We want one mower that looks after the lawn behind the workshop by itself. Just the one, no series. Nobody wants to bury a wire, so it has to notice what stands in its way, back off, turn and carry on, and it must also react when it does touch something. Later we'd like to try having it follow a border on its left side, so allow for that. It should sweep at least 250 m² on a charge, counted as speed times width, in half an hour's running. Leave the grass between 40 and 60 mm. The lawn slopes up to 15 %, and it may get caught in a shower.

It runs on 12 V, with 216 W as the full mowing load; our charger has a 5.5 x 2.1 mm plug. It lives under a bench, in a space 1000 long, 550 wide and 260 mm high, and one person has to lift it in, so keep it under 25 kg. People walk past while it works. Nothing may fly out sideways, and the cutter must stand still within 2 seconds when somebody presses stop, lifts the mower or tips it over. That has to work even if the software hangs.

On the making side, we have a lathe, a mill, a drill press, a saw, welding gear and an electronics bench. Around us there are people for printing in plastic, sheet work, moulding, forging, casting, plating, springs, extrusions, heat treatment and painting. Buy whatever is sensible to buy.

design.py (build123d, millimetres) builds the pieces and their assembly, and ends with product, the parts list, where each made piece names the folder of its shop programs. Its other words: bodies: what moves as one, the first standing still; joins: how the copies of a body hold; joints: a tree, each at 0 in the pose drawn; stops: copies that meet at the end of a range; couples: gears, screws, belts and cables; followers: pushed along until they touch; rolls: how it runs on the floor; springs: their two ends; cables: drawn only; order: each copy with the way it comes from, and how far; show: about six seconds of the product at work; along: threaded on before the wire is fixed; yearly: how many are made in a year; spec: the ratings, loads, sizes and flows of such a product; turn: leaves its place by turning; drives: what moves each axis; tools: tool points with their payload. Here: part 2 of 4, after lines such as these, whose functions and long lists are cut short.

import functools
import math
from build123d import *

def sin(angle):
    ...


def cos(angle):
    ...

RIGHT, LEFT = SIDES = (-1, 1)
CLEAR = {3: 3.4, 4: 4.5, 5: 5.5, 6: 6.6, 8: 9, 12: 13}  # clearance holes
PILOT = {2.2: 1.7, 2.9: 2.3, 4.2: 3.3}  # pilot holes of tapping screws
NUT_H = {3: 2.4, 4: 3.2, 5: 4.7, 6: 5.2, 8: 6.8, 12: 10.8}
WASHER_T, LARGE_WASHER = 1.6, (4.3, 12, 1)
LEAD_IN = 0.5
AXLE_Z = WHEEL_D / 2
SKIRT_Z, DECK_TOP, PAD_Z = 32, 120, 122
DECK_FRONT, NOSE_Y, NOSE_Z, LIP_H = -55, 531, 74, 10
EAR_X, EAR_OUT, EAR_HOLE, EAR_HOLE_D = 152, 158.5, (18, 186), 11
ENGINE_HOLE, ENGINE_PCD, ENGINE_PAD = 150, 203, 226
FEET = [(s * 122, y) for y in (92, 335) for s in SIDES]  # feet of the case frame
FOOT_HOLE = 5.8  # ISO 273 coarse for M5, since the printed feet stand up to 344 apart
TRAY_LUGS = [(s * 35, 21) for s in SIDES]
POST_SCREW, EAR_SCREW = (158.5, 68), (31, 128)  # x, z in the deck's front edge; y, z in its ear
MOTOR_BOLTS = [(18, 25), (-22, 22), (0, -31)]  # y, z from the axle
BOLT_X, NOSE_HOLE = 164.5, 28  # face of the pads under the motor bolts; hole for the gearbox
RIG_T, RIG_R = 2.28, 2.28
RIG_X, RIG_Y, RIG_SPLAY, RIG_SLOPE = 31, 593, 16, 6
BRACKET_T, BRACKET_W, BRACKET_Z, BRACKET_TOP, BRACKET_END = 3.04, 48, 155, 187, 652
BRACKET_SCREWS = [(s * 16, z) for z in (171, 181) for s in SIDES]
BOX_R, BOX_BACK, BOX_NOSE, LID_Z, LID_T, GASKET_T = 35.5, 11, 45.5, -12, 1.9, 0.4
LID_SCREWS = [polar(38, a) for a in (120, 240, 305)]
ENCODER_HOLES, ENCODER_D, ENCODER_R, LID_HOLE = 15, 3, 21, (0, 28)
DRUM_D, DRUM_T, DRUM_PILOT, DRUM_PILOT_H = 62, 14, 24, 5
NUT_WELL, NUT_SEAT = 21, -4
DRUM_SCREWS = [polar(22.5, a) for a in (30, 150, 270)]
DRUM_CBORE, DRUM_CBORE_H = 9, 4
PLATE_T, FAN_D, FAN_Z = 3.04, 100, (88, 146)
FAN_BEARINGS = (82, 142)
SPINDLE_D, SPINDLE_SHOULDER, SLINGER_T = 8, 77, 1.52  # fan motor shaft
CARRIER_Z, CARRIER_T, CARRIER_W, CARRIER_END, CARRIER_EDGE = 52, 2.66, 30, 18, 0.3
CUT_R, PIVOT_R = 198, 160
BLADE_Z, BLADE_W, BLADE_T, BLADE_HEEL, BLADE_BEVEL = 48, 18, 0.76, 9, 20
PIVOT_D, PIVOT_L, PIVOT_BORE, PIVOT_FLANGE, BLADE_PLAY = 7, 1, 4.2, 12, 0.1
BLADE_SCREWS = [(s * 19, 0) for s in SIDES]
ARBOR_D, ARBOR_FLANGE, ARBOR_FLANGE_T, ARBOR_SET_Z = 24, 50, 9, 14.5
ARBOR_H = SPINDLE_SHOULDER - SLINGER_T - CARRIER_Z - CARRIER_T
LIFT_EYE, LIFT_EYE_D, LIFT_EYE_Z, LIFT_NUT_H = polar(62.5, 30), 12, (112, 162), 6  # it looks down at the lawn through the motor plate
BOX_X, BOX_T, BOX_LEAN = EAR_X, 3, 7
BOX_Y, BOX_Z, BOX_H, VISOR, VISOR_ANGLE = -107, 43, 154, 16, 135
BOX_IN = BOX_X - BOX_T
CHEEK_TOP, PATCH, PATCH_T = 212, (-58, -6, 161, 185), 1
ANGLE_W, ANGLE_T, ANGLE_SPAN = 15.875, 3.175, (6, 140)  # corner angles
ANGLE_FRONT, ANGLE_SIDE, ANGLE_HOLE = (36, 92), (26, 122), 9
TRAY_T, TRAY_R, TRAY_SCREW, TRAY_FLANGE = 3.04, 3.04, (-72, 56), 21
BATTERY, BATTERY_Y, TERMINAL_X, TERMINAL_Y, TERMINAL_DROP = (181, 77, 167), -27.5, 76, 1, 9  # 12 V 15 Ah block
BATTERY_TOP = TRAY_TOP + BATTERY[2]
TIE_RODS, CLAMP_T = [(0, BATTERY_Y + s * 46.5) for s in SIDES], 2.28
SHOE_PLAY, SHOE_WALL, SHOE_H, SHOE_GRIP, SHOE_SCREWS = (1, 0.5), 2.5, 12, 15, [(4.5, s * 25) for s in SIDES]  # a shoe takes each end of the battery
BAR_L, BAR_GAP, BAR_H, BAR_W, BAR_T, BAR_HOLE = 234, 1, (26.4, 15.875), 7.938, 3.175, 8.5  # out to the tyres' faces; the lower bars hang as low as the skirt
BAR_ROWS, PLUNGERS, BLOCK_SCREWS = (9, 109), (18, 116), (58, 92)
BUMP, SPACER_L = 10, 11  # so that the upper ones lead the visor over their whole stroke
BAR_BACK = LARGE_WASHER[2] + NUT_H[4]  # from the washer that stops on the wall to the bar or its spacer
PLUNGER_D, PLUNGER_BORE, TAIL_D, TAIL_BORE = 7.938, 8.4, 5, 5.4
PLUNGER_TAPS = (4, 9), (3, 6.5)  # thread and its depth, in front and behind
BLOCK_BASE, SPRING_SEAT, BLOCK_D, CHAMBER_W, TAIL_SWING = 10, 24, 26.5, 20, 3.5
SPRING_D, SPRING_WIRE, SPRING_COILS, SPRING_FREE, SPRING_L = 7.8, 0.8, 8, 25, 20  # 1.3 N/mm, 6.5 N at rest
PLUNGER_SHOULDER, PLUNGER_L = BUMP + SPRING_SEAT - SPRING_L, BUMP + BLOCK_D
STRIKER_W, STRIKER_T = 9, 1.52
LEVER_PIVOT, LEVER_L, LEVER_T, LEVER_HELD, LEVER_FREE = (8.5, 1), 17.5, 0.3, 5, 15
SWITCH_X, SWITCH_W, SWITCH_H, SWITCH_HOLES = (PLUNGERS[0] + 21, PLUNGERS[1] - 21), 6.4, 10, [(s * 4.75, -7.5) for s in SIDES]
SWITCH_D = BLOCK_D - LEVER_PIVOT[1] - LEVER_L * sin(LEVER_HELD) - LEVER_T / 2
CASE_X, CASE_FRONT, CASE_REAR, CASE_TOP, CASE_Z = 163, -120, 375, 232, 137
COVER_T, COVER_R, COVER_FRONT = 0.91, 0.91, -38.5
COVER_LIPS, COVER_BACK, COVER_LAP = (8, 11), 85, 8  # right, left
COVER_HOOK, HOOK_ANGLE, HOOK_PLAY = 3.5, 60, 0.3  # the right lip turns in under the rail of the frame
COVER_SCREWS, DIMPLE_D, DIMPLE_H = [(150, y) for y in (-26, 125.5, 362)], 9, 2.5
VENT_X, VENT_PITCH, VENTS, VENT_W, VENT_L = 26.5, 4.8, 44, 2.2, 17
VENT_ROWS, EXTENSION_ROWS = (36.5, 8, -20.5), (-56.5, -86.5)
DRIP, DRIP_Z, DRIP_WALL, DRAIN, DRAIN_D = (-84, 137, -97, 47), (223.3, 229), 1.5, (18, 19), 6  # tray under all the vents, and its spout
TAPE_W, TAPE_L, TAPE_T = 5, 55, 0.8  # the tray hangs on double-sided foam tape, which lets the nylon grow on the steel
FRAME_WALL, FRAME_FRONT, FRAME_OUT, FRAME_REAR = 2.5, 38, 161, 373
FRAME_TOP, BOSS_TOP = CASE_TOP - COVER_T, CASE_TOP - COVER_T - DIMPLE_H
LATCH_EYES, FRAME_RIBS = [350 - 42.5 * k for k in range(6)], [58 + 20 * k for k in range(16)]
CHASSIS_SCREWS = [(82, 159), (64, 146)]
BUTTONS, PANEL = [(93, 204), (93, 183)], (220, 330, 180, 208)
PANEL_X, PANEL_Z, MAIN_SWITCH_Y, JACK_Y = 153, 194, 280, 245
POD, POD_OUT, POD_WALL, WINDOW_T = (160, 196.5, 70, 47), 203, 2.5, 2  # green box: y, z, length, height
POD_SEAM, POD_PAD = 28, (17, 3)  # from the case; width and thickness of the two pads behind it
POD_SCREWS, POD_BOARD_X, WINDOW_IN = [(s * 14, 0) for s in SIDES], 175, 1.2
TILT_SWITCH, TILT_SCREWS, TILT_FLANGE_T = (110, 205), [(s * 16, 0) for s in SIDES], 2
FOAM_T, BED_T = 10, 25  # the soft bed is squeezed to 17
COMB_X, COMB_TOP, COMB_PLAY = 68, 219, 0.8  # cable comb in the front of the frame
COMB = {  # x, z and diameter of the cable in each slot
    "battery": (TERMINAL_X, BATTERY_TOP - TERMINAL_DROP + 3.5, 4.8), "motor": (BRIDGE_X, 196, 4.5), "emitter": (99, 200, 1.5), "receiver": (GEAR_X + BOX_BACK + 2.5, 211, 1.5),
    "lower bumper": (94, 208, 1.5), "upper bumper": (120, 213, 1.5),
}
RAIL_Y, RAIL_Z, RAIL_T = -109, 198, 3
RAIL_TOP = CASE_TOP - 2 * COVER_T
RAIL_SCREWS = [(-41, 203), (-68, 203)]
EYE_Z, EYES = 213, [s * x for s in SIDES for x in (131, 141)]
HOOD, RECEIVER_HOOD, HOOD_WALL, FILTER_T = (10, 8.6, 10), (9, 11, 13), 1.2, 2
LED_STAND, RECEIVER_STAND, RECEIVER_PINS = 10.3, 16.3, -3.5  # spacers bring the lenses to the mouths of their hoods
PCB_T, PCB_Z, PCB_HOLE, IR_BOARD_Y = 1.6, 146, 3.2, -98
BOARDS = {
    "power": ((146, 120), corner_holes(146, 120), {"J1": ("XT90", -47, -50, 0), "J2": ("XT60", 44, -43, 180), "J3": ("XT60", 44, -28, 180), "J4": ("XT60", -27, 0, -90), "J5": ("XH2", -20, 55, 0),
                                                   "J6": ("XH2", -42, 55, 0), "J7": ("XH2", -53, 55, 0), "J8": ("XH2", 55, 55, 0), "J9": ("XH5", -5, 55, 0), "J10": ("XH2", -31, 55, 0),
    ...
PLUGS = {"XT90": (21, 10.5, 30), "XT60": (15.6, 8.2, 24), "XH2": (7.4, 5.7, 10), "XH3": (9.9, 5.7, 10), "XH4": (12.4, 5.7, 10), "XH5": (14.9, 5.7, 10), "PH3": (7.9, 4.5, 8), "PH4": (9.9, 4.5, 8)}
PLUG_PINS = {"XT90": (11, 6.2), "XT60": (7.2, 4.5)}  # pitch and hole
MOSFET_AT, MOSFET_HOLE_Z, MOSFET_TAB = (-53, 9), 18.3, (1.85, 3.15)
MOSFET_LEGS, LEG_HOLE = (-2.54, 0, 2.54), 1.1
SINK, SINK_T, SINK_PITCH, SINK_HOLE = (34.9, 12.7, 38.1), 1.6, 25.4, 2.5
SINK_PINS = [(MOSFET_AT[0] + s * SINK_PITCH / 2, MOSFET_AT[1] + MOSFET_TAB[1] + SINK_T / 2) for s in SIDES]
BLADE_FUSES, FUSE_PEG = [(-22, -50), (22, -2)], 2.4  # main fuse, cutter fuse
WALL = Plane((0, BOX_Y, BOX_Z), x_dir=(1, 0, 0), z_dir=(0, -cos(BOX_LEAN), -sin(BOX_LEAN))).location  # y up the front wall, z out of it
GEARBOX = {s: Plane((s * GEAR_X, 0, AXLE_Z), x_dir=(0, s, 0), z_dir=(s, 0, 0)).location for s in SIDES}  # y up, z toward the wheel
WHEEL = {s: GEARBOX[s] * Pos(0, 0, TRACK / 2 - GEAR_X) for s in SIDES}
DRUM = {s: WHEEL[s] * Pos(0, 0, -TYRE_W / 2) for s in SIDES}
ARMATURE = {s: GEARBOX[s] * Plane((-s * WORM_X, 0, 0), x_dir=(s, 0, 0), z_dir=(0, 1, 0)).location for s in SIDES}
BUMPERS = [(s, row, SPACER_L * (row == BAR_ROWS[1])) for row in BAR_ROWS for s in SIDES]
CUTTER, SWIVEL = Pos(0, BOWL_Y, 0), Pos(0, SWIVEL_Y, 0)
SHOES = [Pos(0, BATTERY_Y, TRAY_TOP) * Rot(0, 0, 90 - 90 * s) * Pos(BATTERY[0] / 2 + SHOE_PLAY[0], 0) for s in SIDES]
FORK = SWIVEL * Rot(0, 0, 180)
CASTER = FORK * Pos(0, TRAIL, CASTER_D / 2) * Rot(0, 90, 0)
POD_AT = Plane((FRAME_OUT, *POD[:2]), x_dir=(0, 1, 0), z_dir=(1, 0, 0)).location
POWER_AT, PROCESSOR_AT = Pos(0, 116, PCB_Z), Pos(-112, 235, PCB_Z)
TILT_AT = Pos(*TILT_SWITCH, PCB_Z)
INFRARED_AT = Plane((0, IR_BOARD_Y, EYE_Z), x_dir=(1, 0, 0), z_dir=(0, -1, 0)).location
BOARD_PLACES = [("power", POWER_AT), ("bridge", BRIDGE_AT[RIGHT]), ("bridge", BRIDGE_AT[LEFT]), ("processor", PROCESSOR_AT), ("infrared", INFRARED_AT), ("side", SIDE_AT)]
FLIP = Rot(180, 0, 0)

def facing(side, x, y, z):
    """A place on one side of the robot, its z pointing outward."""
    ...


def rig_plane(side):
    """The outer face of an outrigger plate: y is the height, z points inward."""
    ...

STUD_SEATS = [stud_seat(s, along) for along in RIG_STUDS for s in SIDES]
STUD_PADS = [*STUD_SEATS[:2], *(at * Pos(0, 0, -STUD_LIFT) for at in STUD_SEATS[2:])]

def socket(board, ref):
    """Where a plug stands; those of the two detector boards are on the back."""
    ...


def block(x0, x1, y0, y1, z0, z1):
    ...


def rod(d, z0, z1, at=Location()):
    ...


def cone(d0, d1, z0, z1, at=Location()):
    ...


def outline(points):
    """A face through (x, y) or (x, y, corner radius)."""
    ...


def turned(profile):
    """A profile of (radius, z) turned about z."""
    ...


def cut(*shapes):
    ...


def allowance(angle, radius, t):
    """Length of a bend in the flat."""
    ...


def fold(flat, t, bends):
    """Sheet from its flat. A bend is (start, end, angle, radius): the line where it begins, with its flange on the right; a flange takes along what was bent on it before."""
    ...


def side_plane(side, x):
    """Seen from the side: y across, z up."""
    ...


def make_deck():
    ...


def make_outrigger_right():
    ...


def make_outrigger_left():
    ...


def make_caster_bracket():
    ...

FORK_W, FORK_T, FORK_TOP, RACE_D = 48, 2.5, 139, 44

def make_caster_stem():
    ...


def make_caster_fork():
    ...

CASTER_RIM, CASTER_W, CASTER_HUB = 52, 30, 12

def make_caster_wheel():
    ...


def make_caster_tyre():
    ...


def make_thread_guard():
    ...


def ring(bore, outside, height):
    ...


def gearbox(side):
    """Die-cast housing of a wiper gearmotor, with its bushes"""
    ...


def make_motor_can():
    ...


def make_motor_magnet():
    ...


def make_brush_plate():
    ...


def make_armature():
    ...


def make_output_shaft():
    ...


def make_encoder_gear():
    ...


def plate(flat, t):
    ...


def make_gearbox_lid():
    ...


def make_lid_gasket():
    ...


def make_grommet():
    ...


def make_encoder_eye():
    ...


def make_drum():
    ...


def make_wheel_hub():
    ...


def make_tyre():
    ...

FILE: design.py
def make_fan_magnet():
    with BuildPart() as magnet:
        with BuildSketch(Plane.XZ):
            add(outline([(40.6, 98), (FAN_D / 2 - 2, 98), (FAN_D / 2 - 2, 124), (40.6, 124)]))
        revolve(axis=Axis.Z, revolution_arc=70)
    return magnet.part


SPINDLE_FLAT, SPINDLE_END = 3.4, CARRIER_Z - 13


def make_fan_armature():
    low, high = FAN_BEARINGS[0] + 8, FAN_BEARINGS[1]
    with BuildPart() as armature:
        add(turned([(0, SPINDLE_END), (3.2, SPINDLE_END), (SPINDLE_D / 2, SPINDLE_END + 0.8), (SPINDLE_D / 2, SPINDLE_SHOULDER), (5, SPINDLE_SHOULDER), (5, low), (7, low), (7, 95), (32, 95, 4), (32, 101),
                    (40, 101), (40, 121), (32, 121), (32, 127, 4), (12, 127), (12, high - 1), (7, high - 1), (7, high), (5, high), (5, high + 8), (0, high + 8)]))
        cut(block(SPINDLE_FLAT, 5, -5, 5, CARRIER_Z + 12, SPINDLE_SHOULDER - 3))
    return armature.part


def slinger_flat():
    with BuildSketch() as flat:
        Circle(22)
        Circle(SPINDLE_D / 2 + 0.15, mode=Mode.SUBTRACT)
    return flat.sketch


def make_slinger():
    return plate(slinger_flat(), SLINGER_T)


ARBOR_PROFILE = [(ARBOR_D / 2 - LEAD_IN, ARBOR_H), (ARBOR_D / 2, ARBOR_H - LEAD_IN), (ARBOR_D / 2, ARBOR_FLANGE_T), (ARBOR_FLANGE / 2 - LEAD_IN, ARBOR_FLANGE_T),
                 (ARBOR_FLANGE / 2, ARBOR_FLANGE_T - LEAD_IN), (ARBOR_FLANGE / 2, 0)]
ARBOR_BORE = SPINDLE_D + 0.02


def make_cutter_hub():
    bore = ARBOR_BORE / 2
    with BuildPart() as hub:
        add(turned([*ARBOR_PROFILE, (bore, 0), (bore, ARBOR_H - LEAD_IN), (bore + LEAD_IN, ARBOR_H)]))
        cut(rod(5, 0, ARBOR_D, Pos(0, 0, ARBOR_SET_Z) * Rot(0, 90, 0)), *(rod(5, 0, ARBOR_FLANGE_T, Pos(y, x)) for x, y in BLADE_SCREWS))
    return hub.part


def carrier_flat():
    tip = PIVOT_R + CARRIER_END / 2
    half = [(-ARBOR_FLANGE / 2, -CARRIER_W / 2), (ARBOR_FLANGE / 2, -CARRIER_W / 2), (tip, -CARRIER_END / 2, 7), (tip, CARRIER_END / 2, 7)]
    with BuildSketch() as flat:
        add(outline([*half, *((-p[0], -p[1], *p[2:]) for p in half)]))
        for d, places in ((SPINDLE_D + 0.3, [(0, 0)]), (CLEAR[5], BLADE_SCREWS), (PIVOT_BORE, [(s * PIVOT_R, 0) for s in SIDES])):
            with Locations(*places):
                Circle(d / 2, mode=Mode.SUBTRACT)
    return flat.sketch


def make_blade_carrier():
    with BuildPart() as carrier:  # it turns clockwise from above, which tightens its nut
        extrude(carrier_flat(), amount=CARRIER_T)
        chamfer([edge for face in carrier.faces().filter_by(Plane.XY) for edge in face.outer_wire().edges()], CARRIER_EDGE)  # it is held by hand to change the blades
    return carrier.part


PIVOT_END = BLADE_Z - BLADE_PLAY - CARRIER_Z
PIVOT_PROFILE = [(PIVOT_D / 2 - 0.1, PIVOT_END), (PIVOT_D / 2, PIVOT_END + 0.1), (PIVOT_D / 2, PIVOT_END + PIVOT_L), (PIVOT_FLANGE / 2, PIVOT_END + PIVOT_L), (PIVOT_FLANGE / 2, 0)]


def make_pivot_bush():
    with BuildPart() as bush:  # the screw clamps it, and leaves the blade free
        add(turned([(PIVOT_BORE / 2, PIVOT_END), *PIVOT_PROFILE, (PIVOT_BORE / 2, 0)]))
    return bush.part


BLADE_L = CUT_R - PIVOT_R + BLADE_HEEL


def blade_flat():
    with BuildSketch() as flat:
        with Locations((BLADE_L / 2 - BLADE_HEEL, 0)):
            Rectangle(BLADE_L, BLADE_W)
        Circle(PIVOT_D / 2 + BLADE_PLAY, mode=Mode.SUBTRACT)
    return flat.sketch


def make_blade():
    """It flies out as the carrier turns, and swings back from a stone: its 4 g are all that strikes."""
    run = BLADE_T * cos(BLADE_BEVEL) / sin(BLADE_BEVEL)
    with BuildPart() as blade:
        extrude(blade_flat(), amount=BLADE_T)
        with BuildSketch(Plane.YZ):  # both edges are bevelled
            for side in SIDES:
                add(outline([(side * BLADE_W / 2, 0), (side * BLADE_W / 2, BLADE_T), (side * (BLADE_W / 2 - run), BLADE_T)]))
        extrude(amount=BLADE_L, both=True, mode=Mode.SUBTRACT)
    return blade.part


# ---------------------------------------------------------------- front box and battery
def front_wall_flat():
    top = BOX_H + allowance(VISOR_ANGLE, BOX_T, BOX_T) + VISOR
    with BuildSketch() as flat:
        add(outline([(-BOX_X, 0, 1), (BOX_X, 0, 1), (BOX_X, top, 1), (-BOX_X, top, 1)]))
        for d, places in ((PLUNGER_BORE, [(PLUNGERS[0], row) for row in BAR_ROWS]),
                          (CLEAR[3], [*((x, row) for x in BLOCK_SCREWS for row in BAR_ROWS), *((BOX_IN - ANGLE_HOLE, h) for h in ANGLE_FRONT)])):
            with Locations(*[(s * x, y) for x, y in places for s in SIDES]):
                Circle(d / 2, mode=Mode.SUBTRACT)
        with Locations(*[(s * PLUNGERS[1], row) for row in BAR_ROWS for s in SIDES]):  # the outer plungers have room for a bar to rock
            SlotOverall(PLUNGER_BORE + 1.2, PLUNGER_BORE, mode=Mode.SUBTRACT)
        with Locations((36, 124)):
            SlotOverall(9, 3.5, mode=Mode.SUBTRACT)
    return flat.sketch, [((BOX_X + 1, BOX_H), (-BOX_X - 1, BOX_H), VISOR_ANGLE, BOX_T)]


def make_front_wall():
    flat, bends = front_wall_flat()
    with BuildPart() as wall:
        add(fold(flat, BOX_T, bends))
    return wall.part


def on_wall(height, out):
    """y, z of a point given from the front wall."""
    p = (WALL * Pos(0, height, out)).position
    return p.Y, p.Z


CHEEK_SCREWS = [on_wall(h, -BOX_T - ANGLE_HOLE) for h in ANGLE_SIDE]


def cheek(side):
    foot, head = on_wall(0, -BOX_T), on_wall(BOX_H, -BOX_T)
    with BuildPart() as part:
        with BuildSketch(side_plane(side, BOX_IN)):
            add(outline([foot, (DECK_FRONT + 10, foot[1]), (DECK_FRONT + 10, 134, 6), (16, 134, 3), (27, 121.5, 2), (37, 121.5, 2), (37, 135, 2), (26, 141), (26, 166, 3), (2, 172), (2, 197), (-20, CHEEK_TOP), (RAIL_Y, CHEEK_TOP), (RAIL_Y, head[1]), head]))
            for d, places in ((CLEAR[3], [*CHEEK_SCREWS, TRAY_SCREW]), (CLEAR[4], [EAR_SCREW, *RAIL_SCREWS])):
                with Locations(*places):
                    Circle(d / 2, mode=Mode.SUBTRACT)
            if side == RIGHT:
                with Locations((sum(PATCH[:2]) / 2, sum(PATCH[2:]) / 2)):
                    RectangleRounded(PATCH[1] - PATCH[0] - 12, PATCH[3] - PATCH[2] - 12, 3, mode=Mode.SUBTRACT)
        extrude(amount=side * BOX_T)
        with BuildSketch(Plane.XZ.offset(-DECK_FRONT)):  # flange on the deck's front edge
            add(outline([(side * BOX_IN, foot[1]), (side * 165, foot[1]), (side * 162, 116), (side * EAR_OUT, 122), (side * EAR_OUT, 152), (side * BOX_IN, 152)]))
            with Locations((side * POST_SCREW[0], POST_SCREW[1])):
                Circle(CLEAR[4] / 2, mode=Mode.SUBTRACT)
        extrude(amount=BOX_T)
    return part.part


def make_cheek_right():
    return cheek(RIGHT)


def make_cheek_left():
    return cheek(LEFT)


def blanking_flat():
    return outline([(y, z, 1) for y, z in ((PATCH[0], PATCH[2]), (PATCH[1], PATCH[2]), (PATCH[1], PATCH[3]), (PATCH[0], PATCH[3]))])


def make_blanking_plate():
    return plate(blanking_flat(), PATCH_T)


def angle_bar(x0, x1, w, h, t):
    """Angle section along x: legs on +y and +z."""
    return Solid.extrude(Plane.YZ.offset(x0) * outline([(0, 0), (w, 0), (w, t), (t, t), (t, h), (0, h)]), (x1 - x0, 0, 0))


def corner_angle(side):
    with BuildPart() as angle:
        add(angle_bar(*sorted(-side * h for h in ANGLE_SPAN), ANGLE_W, ANGLE_W, ANGLE_T))
        cut(*(rod(3, 0, ANGLE_T, Pos(-side * h, ANGLE_HOLE)) for h in ANGLE_FRONT), *(rod(3, 0, ANGLE_T, Pos(-side * h, 0, ANGLE_HOLE) * Rot(-90, 0, 0)) for h in ANGLE_SIDE))
    return angle.part


def make_corner_angle_right():
    return corner_angle(RIGHT)


def make_corner_angle_left():
    return corner_angle(LEFT)


CORNERS = {s: WALL * Plane((s * BOX_IN, 0, -BOX_T), x_dir=(0, -s, 0), z_dir=(0, 0, -1)).location for s in SIDES}


def tray_flat():
    root = BOX_IN - TRAY_R - TRAY_T
    end = root + allowance(90, TRAY_R, TRAY_T) + TRAY_FLANGE - TRAY_R - TRAY_T
    y0, y1 = TRAY_SCREW[0] - 12, TRAY_SCREW[0] + 12
    half = [(root - 2, BOX_Y + BOX_T + 0.5, 2), (root - 2, y0), (end, y0, 3), (end, y1, 3), (root - 2, y1), (root - 2, 53, 3), (100, 39), (50, 29), (0, 26)]
    with BuildSketch() as flat:
        add(outline([*half, *((-p[0], *p[1:]) for p in reversed(half[:-1]))]))
        for d, places in ((CLEAR[5], [*TRAY_LUGS, *TIE_RODS]), (CLEAR[3], [tuple((at * Pos(x, y)).position)[:2] for at in SHOES for x, y in SHOE_SCREWS]), (DRAIN_D + 2, [DRAIN])):
            with Locations(*places):
                Circle(d / 2, mode=Mode.SUBTRACT)
    return flat.sketch, [((s * root, y0 - 1 if s > 0 else y1 + 1), (s * root, y1 + 1 if s > 0 else y0 - 1), 90, TRAY_R) for s in SIDES]


def make_battery_tray():
    flat, bends = tray_flat()
    with BuildPart() as tray:
        add(fold(flat, TRAY_T, bends))
        cut(*(rod(3, -TRAY_T, 0, facing(s, BOX_IN, TRAY_SCREW[0], TRAY_SCREW[1] - BOX_Z)) for s in SIDES))
    return tray.part


def make_battery():
    length, depth, height = BATTERY
    with BuildPart() as battery:
        with BuildSketch():
            RectangleRounded(length, depth, 3)
        extrude(amount=height)
        posts = [Pos(s * TERMINAL_X, TERMINAL_Y - BATTERY_Y) for s in SIDES]
        cut(*(at * block(-15, 15, -12, 12, height - 14, height) for at in posts))
        add([rod(12, height - 14, height - TERMINAL_DROP, at) for at in posts])
        cut(*(rod(5, height - TERMINAL_DROP - 10, height, at) for at in posts))
    return battery.part


def make_battery_shoe():
    half, lead = BATTERY[1] / 2 + SHOE_PLAY[1], SHOE_WALL - 1
    with BuildPart() as shoe:
        add([block(-SHOE_GRIP, SHOE_WALL, -half - SHOE_WALL, half + SHOE_WALL, 0, SHOE_H), *(rod(7, 0, SHOE_H - 4, Pos(x, y)) for x, y in SHOE_SCREWS)])
        cut(block(-2 * SHOE_GRIP, 0, -half, half, 0, SHOE_H), *(rod(PILOT[2.9], 0, SHOE_H, Pos(x, y)) for x, y in SHOE_SCREWS))
        for z, wider in ((SHOE_H - 4, 0), (SHOE_H, lead)):  # lead-in
            with BuildSketch(Plane.XY.offset(z)), Locations((-SHOE_GRIP, 0)):
                Rectangle(2 * (SHOE_GRIP + wider), 2 * (half + wider))
        loft(mode=Mode.SUBTRACT)
    return shoe.part


def make_ring_terminal():
    with BuildPart() as lug:
        add([rod(10, 0, 0.8), block(-2.5, 2.5, 0, 9, 0, 0.8), rod(7, 7, 17, Pos(0, 0, 3.5) * Rot(-90, 0, 0))])
        cut(rod(5.3, 0, 1))
    return lug.part


def clamp_flat():
    with BuildSketch() as flat:
        with Locations((0, BATTERY_Y)):
            RectangleRounded(20, TIE_RODS[1][1] - TIE_RODS[0][1] + 15, 4)
        with Locations(*TIE_RODS):
            Circle(CLEAR[5] / 2, mode=Mode.SUBTRACT)
    return flat.sketch


def make_battery_clamp():
    return plate(clamp_flat(), CLAMP_T)


# ---------------------------------------------------------------- bumpers
def bar_holes(side, upper):
    """Diameter and place of each, z along the drill; the upper bars have one more, in their flange."""
    holes = [(d, Pos(-side * x, BAR_HOLE)) for x, d in (*((x, CLEAR[4]) for x in PLUNGERS), (BAR_L - 9, 2.5))]
    return holes + [(2, Pos(-side * 8, 0, (BAR_T + BAR_W) / 2) * Rot(-90, 0, 0))] * upper


def bumper_bar(side, upper=False):
    with BuildPart() as bar:
        add(angle_bar(*sorted((-side * BAR_GAP, -side * (BAR_GAP + BAR_L))), BAR_H[upper], BAR_W, BAR_T))
        cut(*(rod(d, 0, BAR_T, at) for d, at in bar_holes(side, upper)))
    return bar.part


def make_bumper_bar_right():
    return bumper_bar(RIGHT)


def make_bumper_bar_left():
    return bumper_bar(LEFT)


def make_upper_bar_right():
    return bumper_bar(RIGHT, upper=True)


def make_upper_bar_left():
    return bumper_bar(LEFT, upper=True)


SPACER_D = 9


def make_spacer():
    return ring(CLEAR[4], SPACER_D, SPACER_L)


def make_spring():
    return ring(SPRING_D - 2 * SPRING_WIRE, SPRING_D, SPRING_L)


PLUNGER_PROFILE = [(TAIL_D / 2 - 0.3, -PLUNGER_L), (TAIL_D / 2, 0.3 - PLUNGER_L), (TAIL_D / 2, -PLUNGER_SHOULDER), (PLUNGER_D / 2 - 0.3, -PLUNGER_SHOULDER),
                   (PLUNGER_D / 2, 0.3 - PLUNGER_SHOULDER), (PLUNGER_D / 2, 0)]
TAP_DRILL, TAP_RUN_OUT = {3: 2.5, 4: 3.3, 5: 4.2, 6: 5}, 2


def make_plunger():
    """Its body runs in the front wall and its tail in the back of the guide block, 24 apart"""
    with BuildPart() as plunger:
        add(turned([(0, -PLUNGER_L), *PLUNGER_PROFILE, (0, 0)]))
        for (d, depth), at in zip(PLUNGER_TAPS, (FLIP, Pos(0, 0, -PLUNGER_L))):
            cut(rod(d, 0, depth, at), rod(TAP_DRILL[d], 0, depth + TAP_RUN_OUT, at))
    return plunger.part


def striker_flat():
    """It joins the tails of a bar's plungers, is their stop at rest, and there holds both switches down"""
    with BuildSketch() as flat:
        with Locations((sum(PLUNGERS) / 2, 0)):
            RectangleRounded(PLUNGERS[1] - PLUNGERS[0] + 14, STRIKER_W, 2)
        with Locations(*[(x, 0) for x in PLUNGERS]):
            Circle(CLEAR[3] / 2, mode=Mode.SUBTRACT)
    return flat.sketch


def make_striker():
    return plate(striker_flat(), STRIKER_T)


def guide_block(side):
    top, bottom = side * 10, -side * 6
    with BuildPart() as guide:  # base on the wall, a chamber for each spring, and the bridge that the switches hang under
        add([block(*PLUNGERS, side * 6, bottom, -BOX_T, -BLOCK_BASE), *(block(x - CHAMBER_W / 2, x + CHAMBER_W / 2, top, bottom, -BOX_T, -BLOCK_D) for x in PLUNGERS),
             block(*PLUNGERS, top, side * SWITCH_W / 2, SWITCH_H - SWITCH_D, -SWITCH_D)])
        for d, depth in ((PLUNGER_BORE + 0.6, SPRING_SEAT), (TAIL_BORE, BLOCK_D)):
            with BuildSketch(), Locations(*[(x, 0) for x in PLUNGERS]):
                SlotCenterToCenter(2 * TAIL_SWING, d)
            extrude(amount=-depth, mode=Mode.SUBTRACT)
        cut(*(rod(PILOT[2.9], 0, -BLOCK_BASE, Pos(x, 0)) for x in BLOCK_SCREWS),
            *(rod(PILOT[2.2], side * 11, 0, Pos(at + x, 0, -y - SWITCH_D) * Rot(-90, 0, 0)) for at in SWITCH_X for x, y in SWITCH_HOLES))
    return guide.part


def make_guide_block_right():
    return guide_block(RIGHT)


def make_guide_block_left():
    return guide_block(LEFT)


def make_bumper_switch():
    with BuildPart() as switch:  # subminiature snap switch
        add([block(-10, 10, -SWITCH_H, 0, -SWITCH_W / 2, SWITCH_W / 2), *(block(7, 10, 0, 2, s * 2.05, s * SWITCH_W / 2) for s in SIDES), *(block(x - 0.3, x + 0.3, -SWITCH_H - 3, -SWITCH_H, -1, 1) for x in (-8, 0, 8))])
        cut(*(rod(2.4, -4, 4, Pos(x, y)) for x, y in SWITCH_HOLES), block(0.5, 5, -4, 0, -1.5, 1.5), rod(1.06, -4, 4, Pos(*LEVER_PIVOT)))
    return switch.part


def make_switch_lever():
    with BuildPart() as lever:
        add([Pos(*LEVER_PIVOT) * Rot(0, 0, -LEVER_HELD) * part for part in (block(-LEVER_L, 0, -LEVER_T / 2, LEVER_T / 2, -2, 2), rod(1, -3, 3), block(-6.2, -4.6, -3, 0, -1.3, 1.3))])  # leaf, pivot, button
    return lever.part


# ---------------------------------------------------------------- case
def vents(rows):
    return [(VENT_X + (k - (VENTS - 1) / 2) * VENT_PITCH, y) for y in rows for k in range(VENTS)]


def lip_end(height):
    """How far a lip of the covers reaches in the flat, from the start of its bend."""
    return allowance(90, COVER_R, COVER_T) + height - COVER_R - COVER_T


def pierced(points, rows):
    """A cover's flat, seen from inside, with its vent slots."""
    slots = [Wire.make_rect(VENT_W, VENT_L).moved(Pos(-x, y)) for x, y in vents(rows)]
    return Face(outline(points).outer_wire(), slots)


COVER_ROOT, COVER_REAR_ROOT = CASE_X - COVER_R - COVER_T, CASE_REAR - COVER_R - COVER_T
HOOK_ROOT = COVER_ROOT + lip_end(COVER_LIPS[0] - COVER_R - COVER_T)
HOOK_AT = Pos(-COVER_ROOT, 0, CASE_TOP - COVER_LIPS[0] + COVER_R + COVER_T) * Rot(0, 90 - HOOK_ANGLE, 0)  # the middle of its bend, x along the hook
COVER_SIDES = [HOOK_ROOT + allowance(HOOK_ANGLE, COVER_R, COVER_T) + COVER_HOOK, COVER_ROOT + lip_end(COVER_LIPS[1])]
COVER_BACK_END, COVER_RELIEF = COVER_REAR_ROOT + lip_end(COVER_BACK), 1


def cover_flat():
    right, left = COVER_SIDES
    x, y = COVER_ROOT - COVER_RELIEF, COVER_REAR_ROOT - COVER_RELIEF
    flat = pierced([(-left, COVER_FRONT), (right, COVER_FRONT), (right, y), (x, y), (x, COVER_BACK_END), (-x, COVER_BACK_END), (-x, y), (-left, y)], VENT_ROWS)
    hook, lip = (((root, COVER_FRONT - 1), (root, y + 1), angle, COVER_R) for root, angle in ((HOOK_ROOT, HOOK_ANGLE), (COVER_ROOT, 90)))
    return flat, [hook, ((x + 0.5, COVER_REAR_ROOT), (-x - 0.5, COVER_REAR_ROOT), 90, COVER_R), lip, ((-COVER_ROOT, y + 1), (-COVER_ROOT, COVER_FRONT - 1), 90, COVER_R)]


def make_cover():
    flat, bends = cover_flat()
    places = [Pos(-x, y) for x, y in COVER_SCREWS]
    with BuildPart() as cover:
        add(fold(flat, COVER_T, bends))
        add([cone(DIMPLE_D + 2 * DIMPLE_H, DIMPLE_D, COVER_T, COVER_T + DIMPLE_H, at) for at in places])
        cut(*(cone(DIMPLE_D + 2 * DIMPLE_H, DIMPLE_D, 0, DIMPLE_H, at) for at in places), *(rod(CLEAR[3], 0, 5, at) for at in places))
    return cover.part


def extension_flat():
    front, rear, side = CASE_FRONT + COVER_R + COVER_T, COVER_FRONT + COVER_LAP, COVER_ROOT + lip_end(COVER_LIPS[1] - COVER_T)
    x, y, nose, lap = COVER_ROOT - COVER_RELIEF, front + COVER_RELIEF, front - lip_end(6), COVER_SCREWS[0][0] - 12
    flat = pierced([(-x, nose), (CASE_X, nose), (CASE_X, COVER_FRONT - 0.5), (lap, COVER_FRONT - 0.5), (lap, rear), (-lap, rear), (-lap, COVER_FRONT - 0.5), (-side, COVER_FRONT - 0.5),
                    (-side, y), (-x, y)], EXTENSION_ROWS)
    return flat, [((-COVER_ROOT, COVER_FRONT), (-COVER_ROOT, y - 0.5), 90, COVER_R), ((-x - 0.5, front), (CASE_X + 1, front), 90, COVER_R)]


def make_cover_extension():
    flat, bends = extension_flat()
    with BuildPart() as extension:
        add(fold(flat, COVER_T, bends))
    return extension.part


DRIP_PADS = [(x, y, top - TAPE_T) for y, top in ((DRIP[2], RAIL_TOP), (DRIP[3] - TAPE_L, FRAME_TOP)) for x in (DRIP[0], DRIP[1] - TAPE_W)]  # two under the extension, two under the cover


def make_drip_tray():
    """It hangs under the covers with an air gap all round, and drains behind the battery"""
    (x0, x1, y0, y1), (low, rim), t = DRIP, DRIP_Z, DRIP_WALL
    with BuildPart() as tray:
        add([block(*DRIP, low, rim), rod(DRAIN_D + 2 * t, low - 7, low, Pos(*DRAIN))])
        with BuildSketch(Plane.XY.offset(low + 1.2)), Locations(DRAIN):  # the floor falls toward the spout
            Rectangle(DRAIN_D + 2, DRAIN_D + 2)
        with BuildSketch(Plane.XY.offset(low + 3)), Locations(((x0 + x1) / 2, (y0 + y1) / 2)):
            Rectangle(x1 - x0 - 2 * t, y1 - y0 - 2 * t)
        loft(mode=Mode.SUBTRACT)
        cut(block(x0 + t, x1 - t, y0 + t, y1 - t, low + 3, rim), rod(DRAIN_D, low - 7, rim, Pos(*DRAIN)))
        add([block(x, x + TAPE_W, y, y + TAPE_L, low, top) for x, y, top in DRIP_PADS])  # pads for the tape
    return tray.part


def make_tray_tape():
    with BuildPart() as tape:
        Box(TAPE_W, TAPE_L, TAPE_T, align=Align.MIN)
    return tape.part


FRAME_FLOOR = CASE_Z + FRAME_WALL
FILLER_LONG = [(135, 170, 2), (166, 170, 2), (166, 192, 1), (176, 192, 1), (178, 187), (366.5, 187, 2), (366.5, 224), (135, 224)]
FILLER_SHORT = [(85, 203), (85, 224), (COVER_FRONT, 224), (COVER_FRONT, CHEEK_TOP + 1), (-19, CHEEK_TOP + 1), (2, 199), (36, 199), (37, 203)]


def board_posts(boards):
    return [at * Pos(x, y) for name, at in boards for x, y in BOARDS[name][1]]

def make_case_frame():
    right, inner = -BOX_X, FRAME_OUT - FRAME_WALL
    with BuildPart() as frame:
        add([block(right, FRAME_OUT, FRAME_FRONT + 34, FRAME_REAR, CASE_Z, FRAME_TOP), block(right, EAR_OUT, FRAME_FRONT, FRAME_REAR, CASE_Z, FRAME_TOP)])
        cut(block(right + FRAME_WALL, inner, FRAME_FRONT + 36.5, FRAME_REAR - FRAME_WALL, FRAME_FLOOR, FRAME_TOP),
            block(right + FRAME_WALL, EAR_OUT - FRAME_WALL, FRAME_FRONT + FRAME_WALL, 100, FRAME_FLOOR, FRAME_TOP),
            block(right + 8, EAR_OUT - 10, FRAME_FRONT, 100, COMB_TOP, FRAME_TOP), block(-COMB_X, COMB_X, FRAME_FRONT, 100, CASE_Z + 13, FRAME_TOP))  # open toward the front box
        ribbon = socket(4, "J1").position
        for x, z, width, d in [*((s * x, z, d, d) for x, z, d in COMB.values() for s in SIDES), (ribbon.X, ribbon.Z, 8.7, 1.2)]:
            cut(block(x - (width + COMB_PLAY) / 2, x + (width + COMB_PLAY) / 2, FRAME_FRONT, FRAME_FRONT + FRAME_WALL, z - d / 2 - 0.1, COMB_TOP))
        add(block(right, EAR_OUT, 48, 53, FRAME_TOP - 8, FRAME_TOP))  # beam under the cover
        add([block(-FRAME_OUT, right, FRAME_FRONT, FRAME_REAR, 224, FRAME_TOP), block(-FRAME_OUT, right, 367, FRAME_REAR, CASE_Z, FRAME_TOP),
             block(-FRAME_OUT, right, 131, 134.5, 168, FRAME_TOP), block(right - 4, right, FRAME_FRONT, FRAME_REAR, 155, 157), block(right - 4, right, 168, FRAME_REAR, 171, 173),
             block(right - 4, right, 44, 80, 183, 185), block(right - 8, right, 168, 175, 184, 191),
             *(block(right - 4, right, y - 1, y + 1, 142, 186 if y > 170 else 168 if y > 80 else 200) for y in FRAME_RIBS)])
        cut(HOOK_AT * block(-COVER_HOOK, COVER_HOOK + HOOK_PLAY, FRAME_FRONT, FRAME_REAR, HOOK_PLAY - COVER_R, -5))  # groove for the cover's hook
        add([rod(6, 0, 4, facing(RIGHT, BOX_X, *at)) for at in CHASSIS_SCREWS])
        cut(*(rod(PILOT[2.2], -FRAME_WALL, 4, facing(RIGHT, BOX_X, *at)) for at in CHASSIS_SCREWS))
        with BuildSketch(Plane.XY.offset(CASE_Z)):  # latch eyes
            with Locations(*[(right - 5, y) for y in LATCH_EYES]):
                Rectangle(12, 14)
                Rectangle(7, 9, mode=Mode.SUBTRACT)
        extrude(amount=FRAME_WALL)
        cut(block(right - 1, right + 4, 142, 360, 193, 218), block(right - 1, right + 4, 46, 79, 209, 218), *(rod(10.3, -4, 1, facing(RIGHT, BOX_X, y, z)) for y, z in BUTTONS))
        y0, y1, z0, z1 = PANEL
        add(block(PANEL_X - FRAME_WALL, FRAME_OUT, y0 - FRAME_WALL, y1 + FRAME_WALL, z0 - FRAME_WALL, z1 + FRAME_WALL))
        cut(block(PANEL_X, FRAME_OUT, *PANEL), block(FRAME_OUT - 1, FRAME_OUT, 346, 349, 150, 212), block(FRAME_OUT - 1, FRAME_OUT, 232, 335, 141, 144),
            *(rod(d, -4, 1, facing(LEFT, PANEL_X, y, PANEL_Z)) for d, y in ((10.3, MAIN_SWITCH_Y), (8.3, JACK_Y))),
            *(rod(CLEAR[3], -4, 1, POD_AT * Pos(x, y)) for x, y in POD_SCREWS), rod(12, -4, 1, POD_AT * Pos(*BOARDS["side"][2]["J1"][1:3])))
        add(block(right, FRAME_OUT, FRAME_REAR, CASE_REAR - 0.3, CASE_Z, CASE_TOP - COVER_BACK - 0.5))  # plinth under the cover's back
        # floor
        bosses, posts = [Pos(x, y) for x, y in COVER_SCREWS[1:]], [*board_posts(BOARD_PLACES[:4]), *(TILT_AT * Pos(x, y) for x, y in TILT_SCREWS)]
        add([*(at * block(-5, 9.5, -5, 5, BOSS_TOP - 14, BOSS_TOP) for at in bosses), *(rod(7, 0, CASE_Z - PCB_Z, at) for at in posts), *(rod(16, PAD_Z, FRAME_FLOOR, Pos(x, y)) for x, y in FEET)])
        cut(rod(ENGINE_HOLE, CASE_Z, FRAME_FLOOR, CUTTER), *(rod(PILOT[2.9], BOSS_TOP - 14, BOSS_TOP, at) for at in bosses), *(rod(PILOT[2.9], 0, CASE_Z - PCB_Z, at) for at in posts),
            *(rod(d, z, FRAME_FLOOR, Pos(x, y)) for x, y in FEET for d, z in ((FOOT_HOLE, PAD_Z), (11, PAD_Z + 6))))
    return frame.part


def bed_flat():
    with BuildSketch() as flat:
        with BuildLine():
            for side in SIDES:
                ThreePointArc((side * 151, 62), (side * 168, 215), (side * 155, CASE_REAR + 2))
            Line((-151, 62), (151, 62))
            Line((-155, CASE_REAR + 2), (155, CASE_REAR + 2))
        make_face()
        add(outline([(-138, 78, 6), (138, 78, 6), (138, 358, 6), (-138, 358, 6)]), mode=Mode.SUBTRACT)
    return flat.sketch


def front_foam_flat():
    inner, tongue = BOX_IN - 0.5, BOX_IN - ANGLE_W - 1
    half = [(tongue, 170), (tongue, 186), (inner, 186), (inner, RAIL_Z), (BOX_X, RAIL_Z), (BOX_X, RAIL_TOP)]  # its tongue closes the gap behind the front wall
    with BuildSketch() as flat:
        add(outline([*half, *((-x, z) for x, z in reversed(half))]))
        with Locations(*[(sum(pair) / 2, EYE_Z) for pair in (EYES[:2], EYES[2:])]):
            Rectangle(2 * HOOD[0], HOOD[1], mode=Mode.SUBTRACT)
        with Locations((0, EYE_Z)):
            Rectangle(*RECEIVER_HOOD[:2], mode=Mode.SUBTRACT)
    return flat.sketch


FOAM_FRONT = RAIL_Y - FOAM_T
FOAMS = {  # flat, thickness
    "bed": (bed_flat, BED_T),
    "long": (lambda: outline(FILLER_LONG), FOAM_T),
    "short": (lambda: outline(FILLER_SHORT), FOAM_T),
    "front": (front_foam_flat, FOAM_T),
    "corner": (lambda: outline([(FOAM_FRONT, RAIL_Z), (-62, RAIL_Z), (-47, 209), (COVER_FRONT - 0.5, 211), (COVER_FRONT - 0.5, RAIL_TOP), (FOAM_FRONT, RAIL_TOP)]), FOAM_T),
    "pad": (lambda: outline([(a * POD_PAD[0] / 2, b * POD[3] / 2, 1) for a, b in ((-1, -1), (1, -1), (1, 1), (-1, 1))]), POD_PAD[1]),
    "left": (lambda: outline([(-54, 153), (-36, 140, 5), (71, 140), (71, 220), (-54, 220)]), FOAM_T / 2),
}


def foam(name):
    flat, thickness = FOAMS[name]
    return plate(flat(), thickness)


def make_foam_bed():
    return foam("bed")


def make_long_filler():
    return foam("long")


def make_short_filler():
    return foam("short")


def make_front_foam():
    return foam("front")


def make_corner_foam():
    return foam("corner")


def make_left_foam():
    return foam("left")


def make_green_box_pad():
    return foam("pad")


# ---------------------------------------------------------------- detectors
def make_sensor_rail():
    back, arm = RAIL_Y + RAIL_T, BOX_IN - RAIL_T
    x, y = COVER_SCREWS[0]
    with BuildPart() as rail:
        add([block(-BOX_IN, BOX_IN, RAIL_Y, back, RAIL_Z, RAIL_TOP), block(-BOX_IN, BOX_IN, RAIL_Y, -98, RAIL_TOP - 2.5, RAIL_TOP),
             *(block(s * arm, s * BOX_IN, RAIL_Y, COVER_FRONT, RAIL_Z, RAIL_TOP) for s in SIDES),
             *(rod(9, -11, 0, facing(s, BOX_IN, *at)) for at in RAIL_SCREWS for s in SIDES),
             *(rod(7, PCB_T, IR_BOARD_Y - back, at) for at in board_posts(BOARD_PLACES[4:5])),
             block(arm - 2, BOX_IN, COVER_FRONT - 6, y, CHEEK_TOP + 1, BOSS_TOP), rod(11, CHEEK_TOP + 1, BOSS_TOP, Pos(x, y))])
        with BuildSketch(Plane(INFRARED_AT).offset(PCB_T)):  # collars on the board shut each LED and the receiver off from the others' light
            with Locations(*[(sum(pair) / 2, 0) for pair in (EYES[:2], EYES[2:])]):
                SlotCenterToCenter(EYES[3] - EYES[2], HOOD[1])
            Rectangle(*RECEIVER_HOOD[:2])
        extrude(amount=IR_BOARD_Y - back - PCB_T)
        with BuildSketch(Plane(INFRARED_AT)):
            with Locations(*[(e, 0) for e in EYES]):
                Circle(HOOD[1] / 2 - HOOD_WALL)
            Rectangle(*(side - 2 * HOOD_WALL for side in RECEIVER_HOOD[:2]))
        extrude(amount=IR_BOARD_Y - RAIL_Y, mode=Mode.SUBTRACT)
        cut(rod(PILOT[2.9], CHEEK_TOP, BOSS_TOP, Pos(x, y)),
            *(rod(PILOT[4.2], -11, 0, facing(s, BOX_IN, *at)) for at in RAIL_SCREWS for s in SIDES), *(rod(PILOT[2.9], 0, 12, at) for at in board_posts(BOARD_PLACES[4:5])))
    return rail.part


def filter_flat():
    with BuildSketch() as flat:  # a pane for the receiver alone
        RectangleRounded(*RECEIVER_HOOD[:2], 1)
    return flat.sketch


def make_red_filter():
    return plate(filter_flat(), FILTER_T)


def hood(width, height, length):
    with BuildPart() as part:
        with BuildSketch():
            RectangleRounded(width, height, 1)
            RectangleRounded(width - 2 * HOOD_WALL, height - 2 * HOOD_WALL, 0.5, mode=Mode.SUBTRACT)
        extrude(amount=length)
    return part.part


def make_led_hood():
    return hood(*HOOD)


def make_receiver_hood():
    return hood(*RECEIVER_HOOD)


def make_led():
    z = LED_STAND
    with BuildPart() as led:
        add(turned([(0, 0), (2.4, 0), (2.4, z), (2.9, z), (2.9, z + 1), (2.5, z + 1), (2.5, z + 8.6, 2.4), (0, z + 8.6)]))  # on its spacer sleeve
    return led.part


def make_receiver():
    z = RECEIVER_STAND
    with BuildPart() as receiver:
        add([block(-3, 3, -4, 4, 0, z), block(-3, 3, -3, 4, z, z + 4), cone(4.6, 2.6, z + 4, z + 5.6, Pos(0, 0.5))])  # spacer, body, lens
    return receiver.part


POD_DEPTH = POD_OUT - FRAME_OUT
WINDOW_SEAT = POD_DEPTH - WINDOW_IN - WINDOW_T


def make_green_box():
    length, height = POD[2:]
    posts = [Pos(x, y) for x, y in BOARDS["side"][1]]
    with BuildPart() as box:
        with BuildSketch(Plane.XY.offset(POD_PAD[1])):
            RectangleRounded(length, height, 2)
        extrude(amount=POD_DEPTH - POD_PAD[1])
        add(block(POD_PAD[0] - length / 2, length / 2 - POD_PAD[0], 2 - height / 2, 8, 0, POD_PAD[1]))  # land between the pads
        with BuildSketch(Plane.XY.offset(POD_SEAM)):  # seam
            RectangleRounded(length + 2, height + 2, 3)
            RectangleRounded(length - 0.8, height - 0.8, 1.6, mode=Mode.SUBTRACT)
        extrude(amount=0.6, mode=Mode.SUBTRACT)
        with BuildSketch(Plane.XY.offset(POD_PAD[1] + POD_WALL)):
            RectangleRounded(length - 2 * POD_WALL, height - 2 * POD_WALL, 1)
        extrude(amount=POD_DEPTH, mode=Mode.SUBTRACT)
        with BuildSketch(Plane.XY.offset(WINDOW_SEAT)):  # rebate for the window
            RectangleRounded(length - 2.4, height - 2.4, 1)
        extrude(amount=POD_DEPTH, mode=Mode.SUBTRACT)
        rim, catch = height / 2 - 1.2, WINDOW_SEAT + WINDOW_T + 0.15
        with BuildSketch(Plane.YZ):  # two barbs hold the window, and a notch lets a blade lift it
            for side in SIDES:
                add(outline([(side * (rim + 0.2), catch), (side * (rim - 0.8), catch), (side * rim, POD_DEPTH), (side * (rim + 0.2), POD_DEPTH)]))
        extrude(amount=7, both=True)
        cut(block(14, 20, -height / 2, POD_WALL - height / 2, WINDOW_SEAT - 1, POD_DEPTH))
        add([*(rod(7, POD_PAD[1], POD_BOARD_X - FRAME_OUT, at) for at in posts), *(rod(7, 0, 9, Pos(x, y)) for x, y in POD_SCREWS)])
        cut(*(rod(PILOT[2.9], POD_PAD[1], POD_DEPTH, at) for at in posts), *(rod(PILOT[2.9], 0, 9, Pos(x, y)) for x, y in POD_SCREWS), rod(12, 0, 8, Pos(*BOARDS["side"][2]["J1"][1:3])))
    return box.part


def make_light_tube():
    return ring(6.2, 8.6, WINDOW_SEAT + FRAME_OUT - POD_BOARD_X - PCB_T - 0.4)  # keeps an LED's light from the receiver beside it


def window_flat():
    with BuildSketch() as flat:
        RectangleRounded(POD[2] - 2.8, POD[3] - 2.8, 1)
    return flat.sketch


def make_window():
    return plate(window_flat(), WINDOW_T)


# ---------------------------------------------------------------- boards and panel parts
def bare_board(name, pins=()):
    size, holes, sockets = BOARDS[name]
    with BuildPart() as board:
        with BuildSketch():
            Rectangle(*size)
            with Locations(*holes):
                Circle(PCB_HOLE / 2, mode=Mode.SUBTRACT)
            for kind, x, y, angle in (s for s in sockets.values() if s[0] in PLUG_PINS):
                with Locations(Pos(x, y) * Rot(0, 0, angle)), GridLocations(PLUG_PINS[kind][0], 0, 2, 1):
                    Circle(PLUG_PINS[kind][1] / 2, mode=Mode.SUBTRACT)
            for d, places in pins:
                with Locations(*places):
                    Circle(d / 2, mode=Mode.SUBTRACT)
        extrude(amount=PCB_T)
    return board.part


def make_power_board():
    return bare_board("power", [(SINK_HOLE, SINK_PINS), (FUSE_PEG, BLADE_FUSES), (LEG_HOLE, [(MOSFET_AT[0] + x, MOSFET_AT[1]) for x in MOSFET_LEGS])])


def make_bridge_board():
    return bare_board("bridge")


def make_processor_board():
    return bare_board("processor")


def make_infrared_board():
    return bare_board("infrared")


def make_side_board():
    return bare_board("side")


def make_plug(kind):
    length, width, height = PLUGS[kind]
    with BuildPart() as plug:  # socket with its plug in it; the bevelled end is the key
        for z0, z1, less in ((0, height * 0.65, 0), (height * 0.65, height, 0.4)):
            a, b = length / 2 - less, width / 2 - less
            with BuildSketch(Plane.XY.offset(z0)):
                add(outline([(1.2 - a, -b), (a, -b), (a, b), (1.2 - a, b), (-a, b - 1.2), (-a, 1.2 - b)]))
            extrude(amount=z1 - z0)
    return plug.part


def make_mosfet():
    front, back = MOSFET_TAB
    low, high = MOSFET_HOLE_Z - 12.5, MOSFET_HOLE_Z - 3.5
    with BuildPart() as mosfet:  # TO-220, its tab toward +y
        add([block(-5, 5, -1.4, back, low, high), block(-5, 5, front, back, high, MOSFET_HOLE_Z + 3),
             *(block(x - w / 2, x + w / 2, -0.25, 0.25, end, low) for x in MOSFET_LEGS for w, end in ((1.3, 0), (0.9, -PCB_T - 1)))])
        cut(rod(3.6, 0, 4, Pos(0, 0, MOSFET_HOLE_Z) * Rot(-90, 0, 0)))
    return mosfet.part


SINK_PIN_D, SINK_PIN_IN = SINK_HOLE - 0.2, 6


def make_heat_sink():
    with BuildPart() as sink:
        with BuildSketch():
            Rectangle(SINK[0], SINK_T)
            with Locations(*[(s * x, 0) for s in SIDES for x in (8.8, SINK_PITCH / 2, SINK[0] / 2 - 0.6)]):
                Rectangle(1.2, SINK[1])
            with GridLocations(SINK_PITCH, 0, 2, 1):
                Circle(2.3)
        extrude(amount=SINK[2])
        cut(rod(3.2, -SINK_T, SINK_T, Pos(0, 0, MOSFET_HOLE_Z) * Rot(-90, 0, 0)), *(rod(SINK_PIN_D, 0, SINK_PIN_IN, Pos(s * SINK_PITCH / 2, 0)) for s in SIDES))
    return sink.part


def make_sink_pin():
    with BuildPart() as pin:
        add(turned([*shank(SINK_PIN_D, PCB_T + 2, False)[:-1], (SINK_PIN_D / 2, SINK_PIN_IN), (0, SINK_PIN_IN)]))
    return pin.part


TILT_SWITCH_H = 22


def make_tilt_switch():
    with BuildPart() as switch:
        with BuildSketch():
            SlotCenterToCenter(2 * TILT_SCREWS[1][0], 10)
            with Locations(*TILT_SCREWS):
                Circle(PCB_HOLE / 2, mode=Mode.SUBTRACT)
        extrude(amount=TILT_FLANGE_T)
        add(turned([(0, 0), (10, 0), (10, TILT_SWITCH_H, 2), (0, TILT_SWITCH_H)]))
    return switch.part


def panel_switch(cap_d, cap_h):
    """Panel part with an M10 x 0.75 bush; the panel's face is z = 0."""
    with BuildPart() as part:
        add([turned([(0, 2 + cap_h), (cap_d / 2, 2 + cap_h, 1.4), (cap_d / 2, 2), (6.5, 2, 0.8), (6.5, 0), (5, 0), (5, -10), (4.4, -10), (4.4, -18), (0, -18)]),
             *(block(-1.4, 1.4, s * 2, s * 2.5, -22, -18) for s in SIDES)])
    return part.part


def make_jack():
    with BuildPart() as jack:
        add(turned([(2.8, 2), (5, 2), (5, 0), (4, 0), (4, -8), (3.25, -8), (3.25, -13), (0, -13), (0, 1), (1, 1), (1, -7), (2.8, -7)]))
    return jack.part


# ---------------------------------------------------------------- standard fasteners
AF = {3: 5.5, 4: 7, 5: 8, 6: 10, 8: 13, 10: 16, 12: 18}
PAN = {2.2: (4.2, 1.83), 2.9: (5.5, 2.41), 3: (5.6, 2.4), 4: (8, 3.1), 4.2: (8, 3.49), 5: (9.5, 3.7)}


def hexagon(d, height):
    across, corner = AF[d] / 2, AF[d] / 2 / cos(30)
    with BuildPart(mode=Mode.PRIVATE) as part:
        with BuildSketch():
            RegularPolygon(across, 6, major_radius=False)
        extrude(amount=height)
        edge = (corner - across) * 0.7
        add(turned([(0, 0), (across - 0.05, 0), (corner + 0.05, edge), (corner + 0.05, height - edge), (across - 0.05, height), (0, height)]), mode=Mode.INTERSECT)
    return part.part


def shank(d, length, point):
    return [(0, -length), (d * (0.1 if point else 0.4), -length), (d / 2, -length + d * (0.8 if point else 0.1)), (d / 2, 0)]


def pan_screw(d, length):
    head, height = PAN[d]
    with BuildPart() as screw:
        add(turned([*shank(d, length, d in PILOT), (head / 2, 0), (head / 2, height * 0.5), (head * 0.3, height), (0, height)]))
        cut(*(Rot(0, 0, a) * block(-head * 0.25, head * 0.25, -d * 0.1, d * 0.1, height * 0.45, height) for a in (0, 90)))
    return screw.part


def hex_bolt(d, length):
    with BuildPart() as bolt:
        add([turned([*shank(d, length, False), (0, 0)]), hexagon(d, {5: 3.5, 6: 4, 8: 5.3}[d])])
    return bolt.part


def stud(d, length, socket_af=0):
    with BuildPart() as part:
        add(turned([*shank(d, length, False), (0, 0)]))
        if socket_af:
            with BuildSketch():
                RegularPolygon(socket_af / 2, 6, major_radius=False)
            extrude(amount=-3, mode=Mode.SUBTRACT)
    return part.part


def nut(d, height=None, insert=0):
    height = height or NUT_H[d]
    with BuildPart() as part:
        add(hexagon(d, height))
        if insert:
            add(cone(AF[d] * 0.94, AF[d] * 0.8, height, height + insert))
        cut(rod(d, 0, height + insert))
    return part.part


# ---------------------------------------------------------------- assembly
def each(piece, places):
    return [at * piece for at in places]


def spots(at, points, z=0):
    return [at * Pos(x, y, z) for x, y in points]


PLUNGER_AT = [(WALL * Pos(s * x, row, BUMP), spacer) for s, row, spacer in BUMPERS for x in PLUNGERS]  # inner face of the washer behind each bar
LID_AT = {s: GEARBOX[s] * Pos(0, 0, LID_Z - GASKET_T) for s in SIDES}
MOSFET = POWER_AT * Pos(*MOSFET_AT, PCB_T)
TERMINALS = [Pos(s * TERMINAL_X, TERMINAL_Y, BATTERY_TOP - TERMINAL_DROP) for s in SIDES]
PANEL_PARTS = [*(facing(RIGHT, BOX_X, y, z) for y, z in BUTTONS), facing(LEFT, PANEL_X, MAIN_SWITCH_Y, PANEL_Z), facing(LEFT, PANEL_X, JACK_Y, PANEL_Z)]
LIFT_AT = CUTTER * Pos(*LIFT_EYE)
BRACKET_AT = [Pos(x, RIG_Y, z) * Rot(-90, 0, 0) for x, z in BRACKET_SCREWS]
UPSIDE_DOWN = Rot(0, 180, 0)
STUD_L = (30, 55)


def bar_at(k):
    side, row, spacer = BUMPERS[k]
    return WALL * Pos(0, row + BAR_HOLE, BUMP + BAR_BACK + spacer) * Rot(0, 0, 180)


if __name__ == "__main__":
    tapping = pan_screw(2.9, 9.5)
    assembly = Compound(children=[
        Location() * make_deck(),  # Deck-1
        rig_plane(RIGHT).location * make_outrigger_right(),  # Outrigger right-1
        rig_plane(LEFT).location * make_outrigger_left(),  # Outrigger left-1
        *each(stud(6, STUD_L[0]), [at * Pos(0, 0, STUD_L[0] - 14) for at in STUD_PADS[:2]]),  # Front stud
        *each(stud(6, STUD_L[1]), [at * Pos(0, 0, STUD_L[1] - 14) for at in STUD_PADS[2:]]),  # Levelling stud
        *each(ring(6.4, 12, WASHER_T), [*(at * Pos(0, 0, RIG_T) for at in STUD_SEATS), *STUD_PADS[2:]]),  # Stud washer
        *each(nut(6), [*(at * Pos(0, 0, RIG_T + WASHER_T) for at in STUD_SEATS), *(at * Pos(0, 0, WASHER_T) for at in STUD_PADS[2:]), *(at * Pos(0, 0, -NUT_H[6]) for at in STUD_SEATS[2:])]),  # Stud nut
        Pos(0, RIG_Y, BRACKET_Z) * make_caster_bracket(),  # Caster bracket-1
        *each(pan_screw(4, 10), [at * Pos(0, 0, BRACKET_T) for at in BRACKET_AT]),  # Bracket screw
        *each(nut(4), [at * Pos(0, 0, -RIG_T) * FLIP for at in BRACKET_AT]),  # Bracket nut
        SWIVEL * make_caster_stem(),  # Caster stem-1
        SWIVEL * Pos(0, 0, BRACKET_Z + BRACKET_T) * nut(12, insert=3.6),  # Stem nut-1
        FORK * make_caster_fork(),  # Caster fork-1
        CASTER * make_caster_wheel(),  # Caster wheel-1
        CASTER * make_caster_tyre(),  # Caster tyre-1
        *each(make_thread_guard(), [CASTER, CASTER * FLIP]),  # Thread guard
        *each(ring(8, 12.5, 7), [CASTER * Pos(0, 0, z) for z in (-CASTER_HUB, 5)]),  # Caster inner ring
        *each(ring(12.6, 22, 7), [CASTER * Pos(0, 0, z) for z in (-CASTER_HUB, 5)]),  # Caster outer ring
        CASTER * Pos(0, 0, -5) * ring(8.1, 11, 10),  # Caster sleeve-1
        CASTER * Pos(0, 0, FORK_W / 2) * hex_bolt(8, 60),  # Caster axle-1
        CASTER * Pos(0, 0, -FORK_W / 2) * FLIP * nut(8, insert=2.4),  # Axle nut-1
        GEARBOX[RIGHT] * gearbox(RIGHT),  # Gearbox right-1
        GEARBOX[LEFT] * gearbox(LEFT),  # Gearbox left-1
        *each(make_motor_can(), ARMATURE.values()),  # Motor can
        *each(make_motor_magnet(), [at * Rot(0, 0, a) for at in ARMATURE.values() for a in (0, 180)]),  # Motor magnet
        *each(make_brush_plate(), ARMATURE.values()),  # Brush plate
        *each(make_armature(), ARMATURE.values()),  # Armature
        *each(make_output_shaft(), GEARBOX.values()),  # Output shaft
        *each(make_encoder_gear(), GEARBOX.values()),  # Encoder gear
        *each(make_lid_gasket(), [LID_AT[RIGHT], LID_AT[LEFT] * Pos(0, 0, GASKET_T) * UPSIDE_DOWN]),  # Lid gasket
        *each(make_gearbox_lid(), [LID_AT[RIGHT] * Pos(0, 0, -LID_T), LID_AT[LEFT] * UPSIDE_DOWN]),  # Gearbox lid
        *each(make_grommet(), [at * Pos(*LID_HOLE, -LID_T) for at in LID_AT.values()]),  # Grommet
        *each(pan_screw(3, 8), [LID_AT[s] * Pos(-s * x, y, -LID_T) * FLIP for s in SIDES for x, y in LID_SCREWS]),  # Lid screw
        *each(make_encoder_eye(), [at * Pos(0, ENCODER_R) for at in LID_AT.values()]),  # Encoder emitter
        *each(make_encoder_eye(), [at * Pos(0, ENCODER_R, BOX_BACK + 4.5) * UPSIDE_DOWN for at in GEARBOX.values()]),  # Encoder receiver
        *each(hex_bolt(6, 25), [facing(s, BOLT_X, y, AXLE_Z + z) for s in SIDES for y, z in MOTOR_BOLTS]),  # Motor bolt
        *each(make_drum(), DRUM.values()),  # Drum
        *each(pan_screw(4.2, 25), [p * FLIP for at in DRUM.values() for p in spots(at, DRUM_SCREWS, DRUM_CBORE_H - DRUM_T)]),  # Drum screw
        *each(make_wheel_hub(), WHEEL.values()),  # Wheel hub
        *each(make_tyre(), WHEEL.values()),  # Tyre
        *each(ring(8.4, 16, WASHER_T), [at * Pos(0, 0, NUT_SEAT) for at in DRUM.values()]),  # Wheel washer
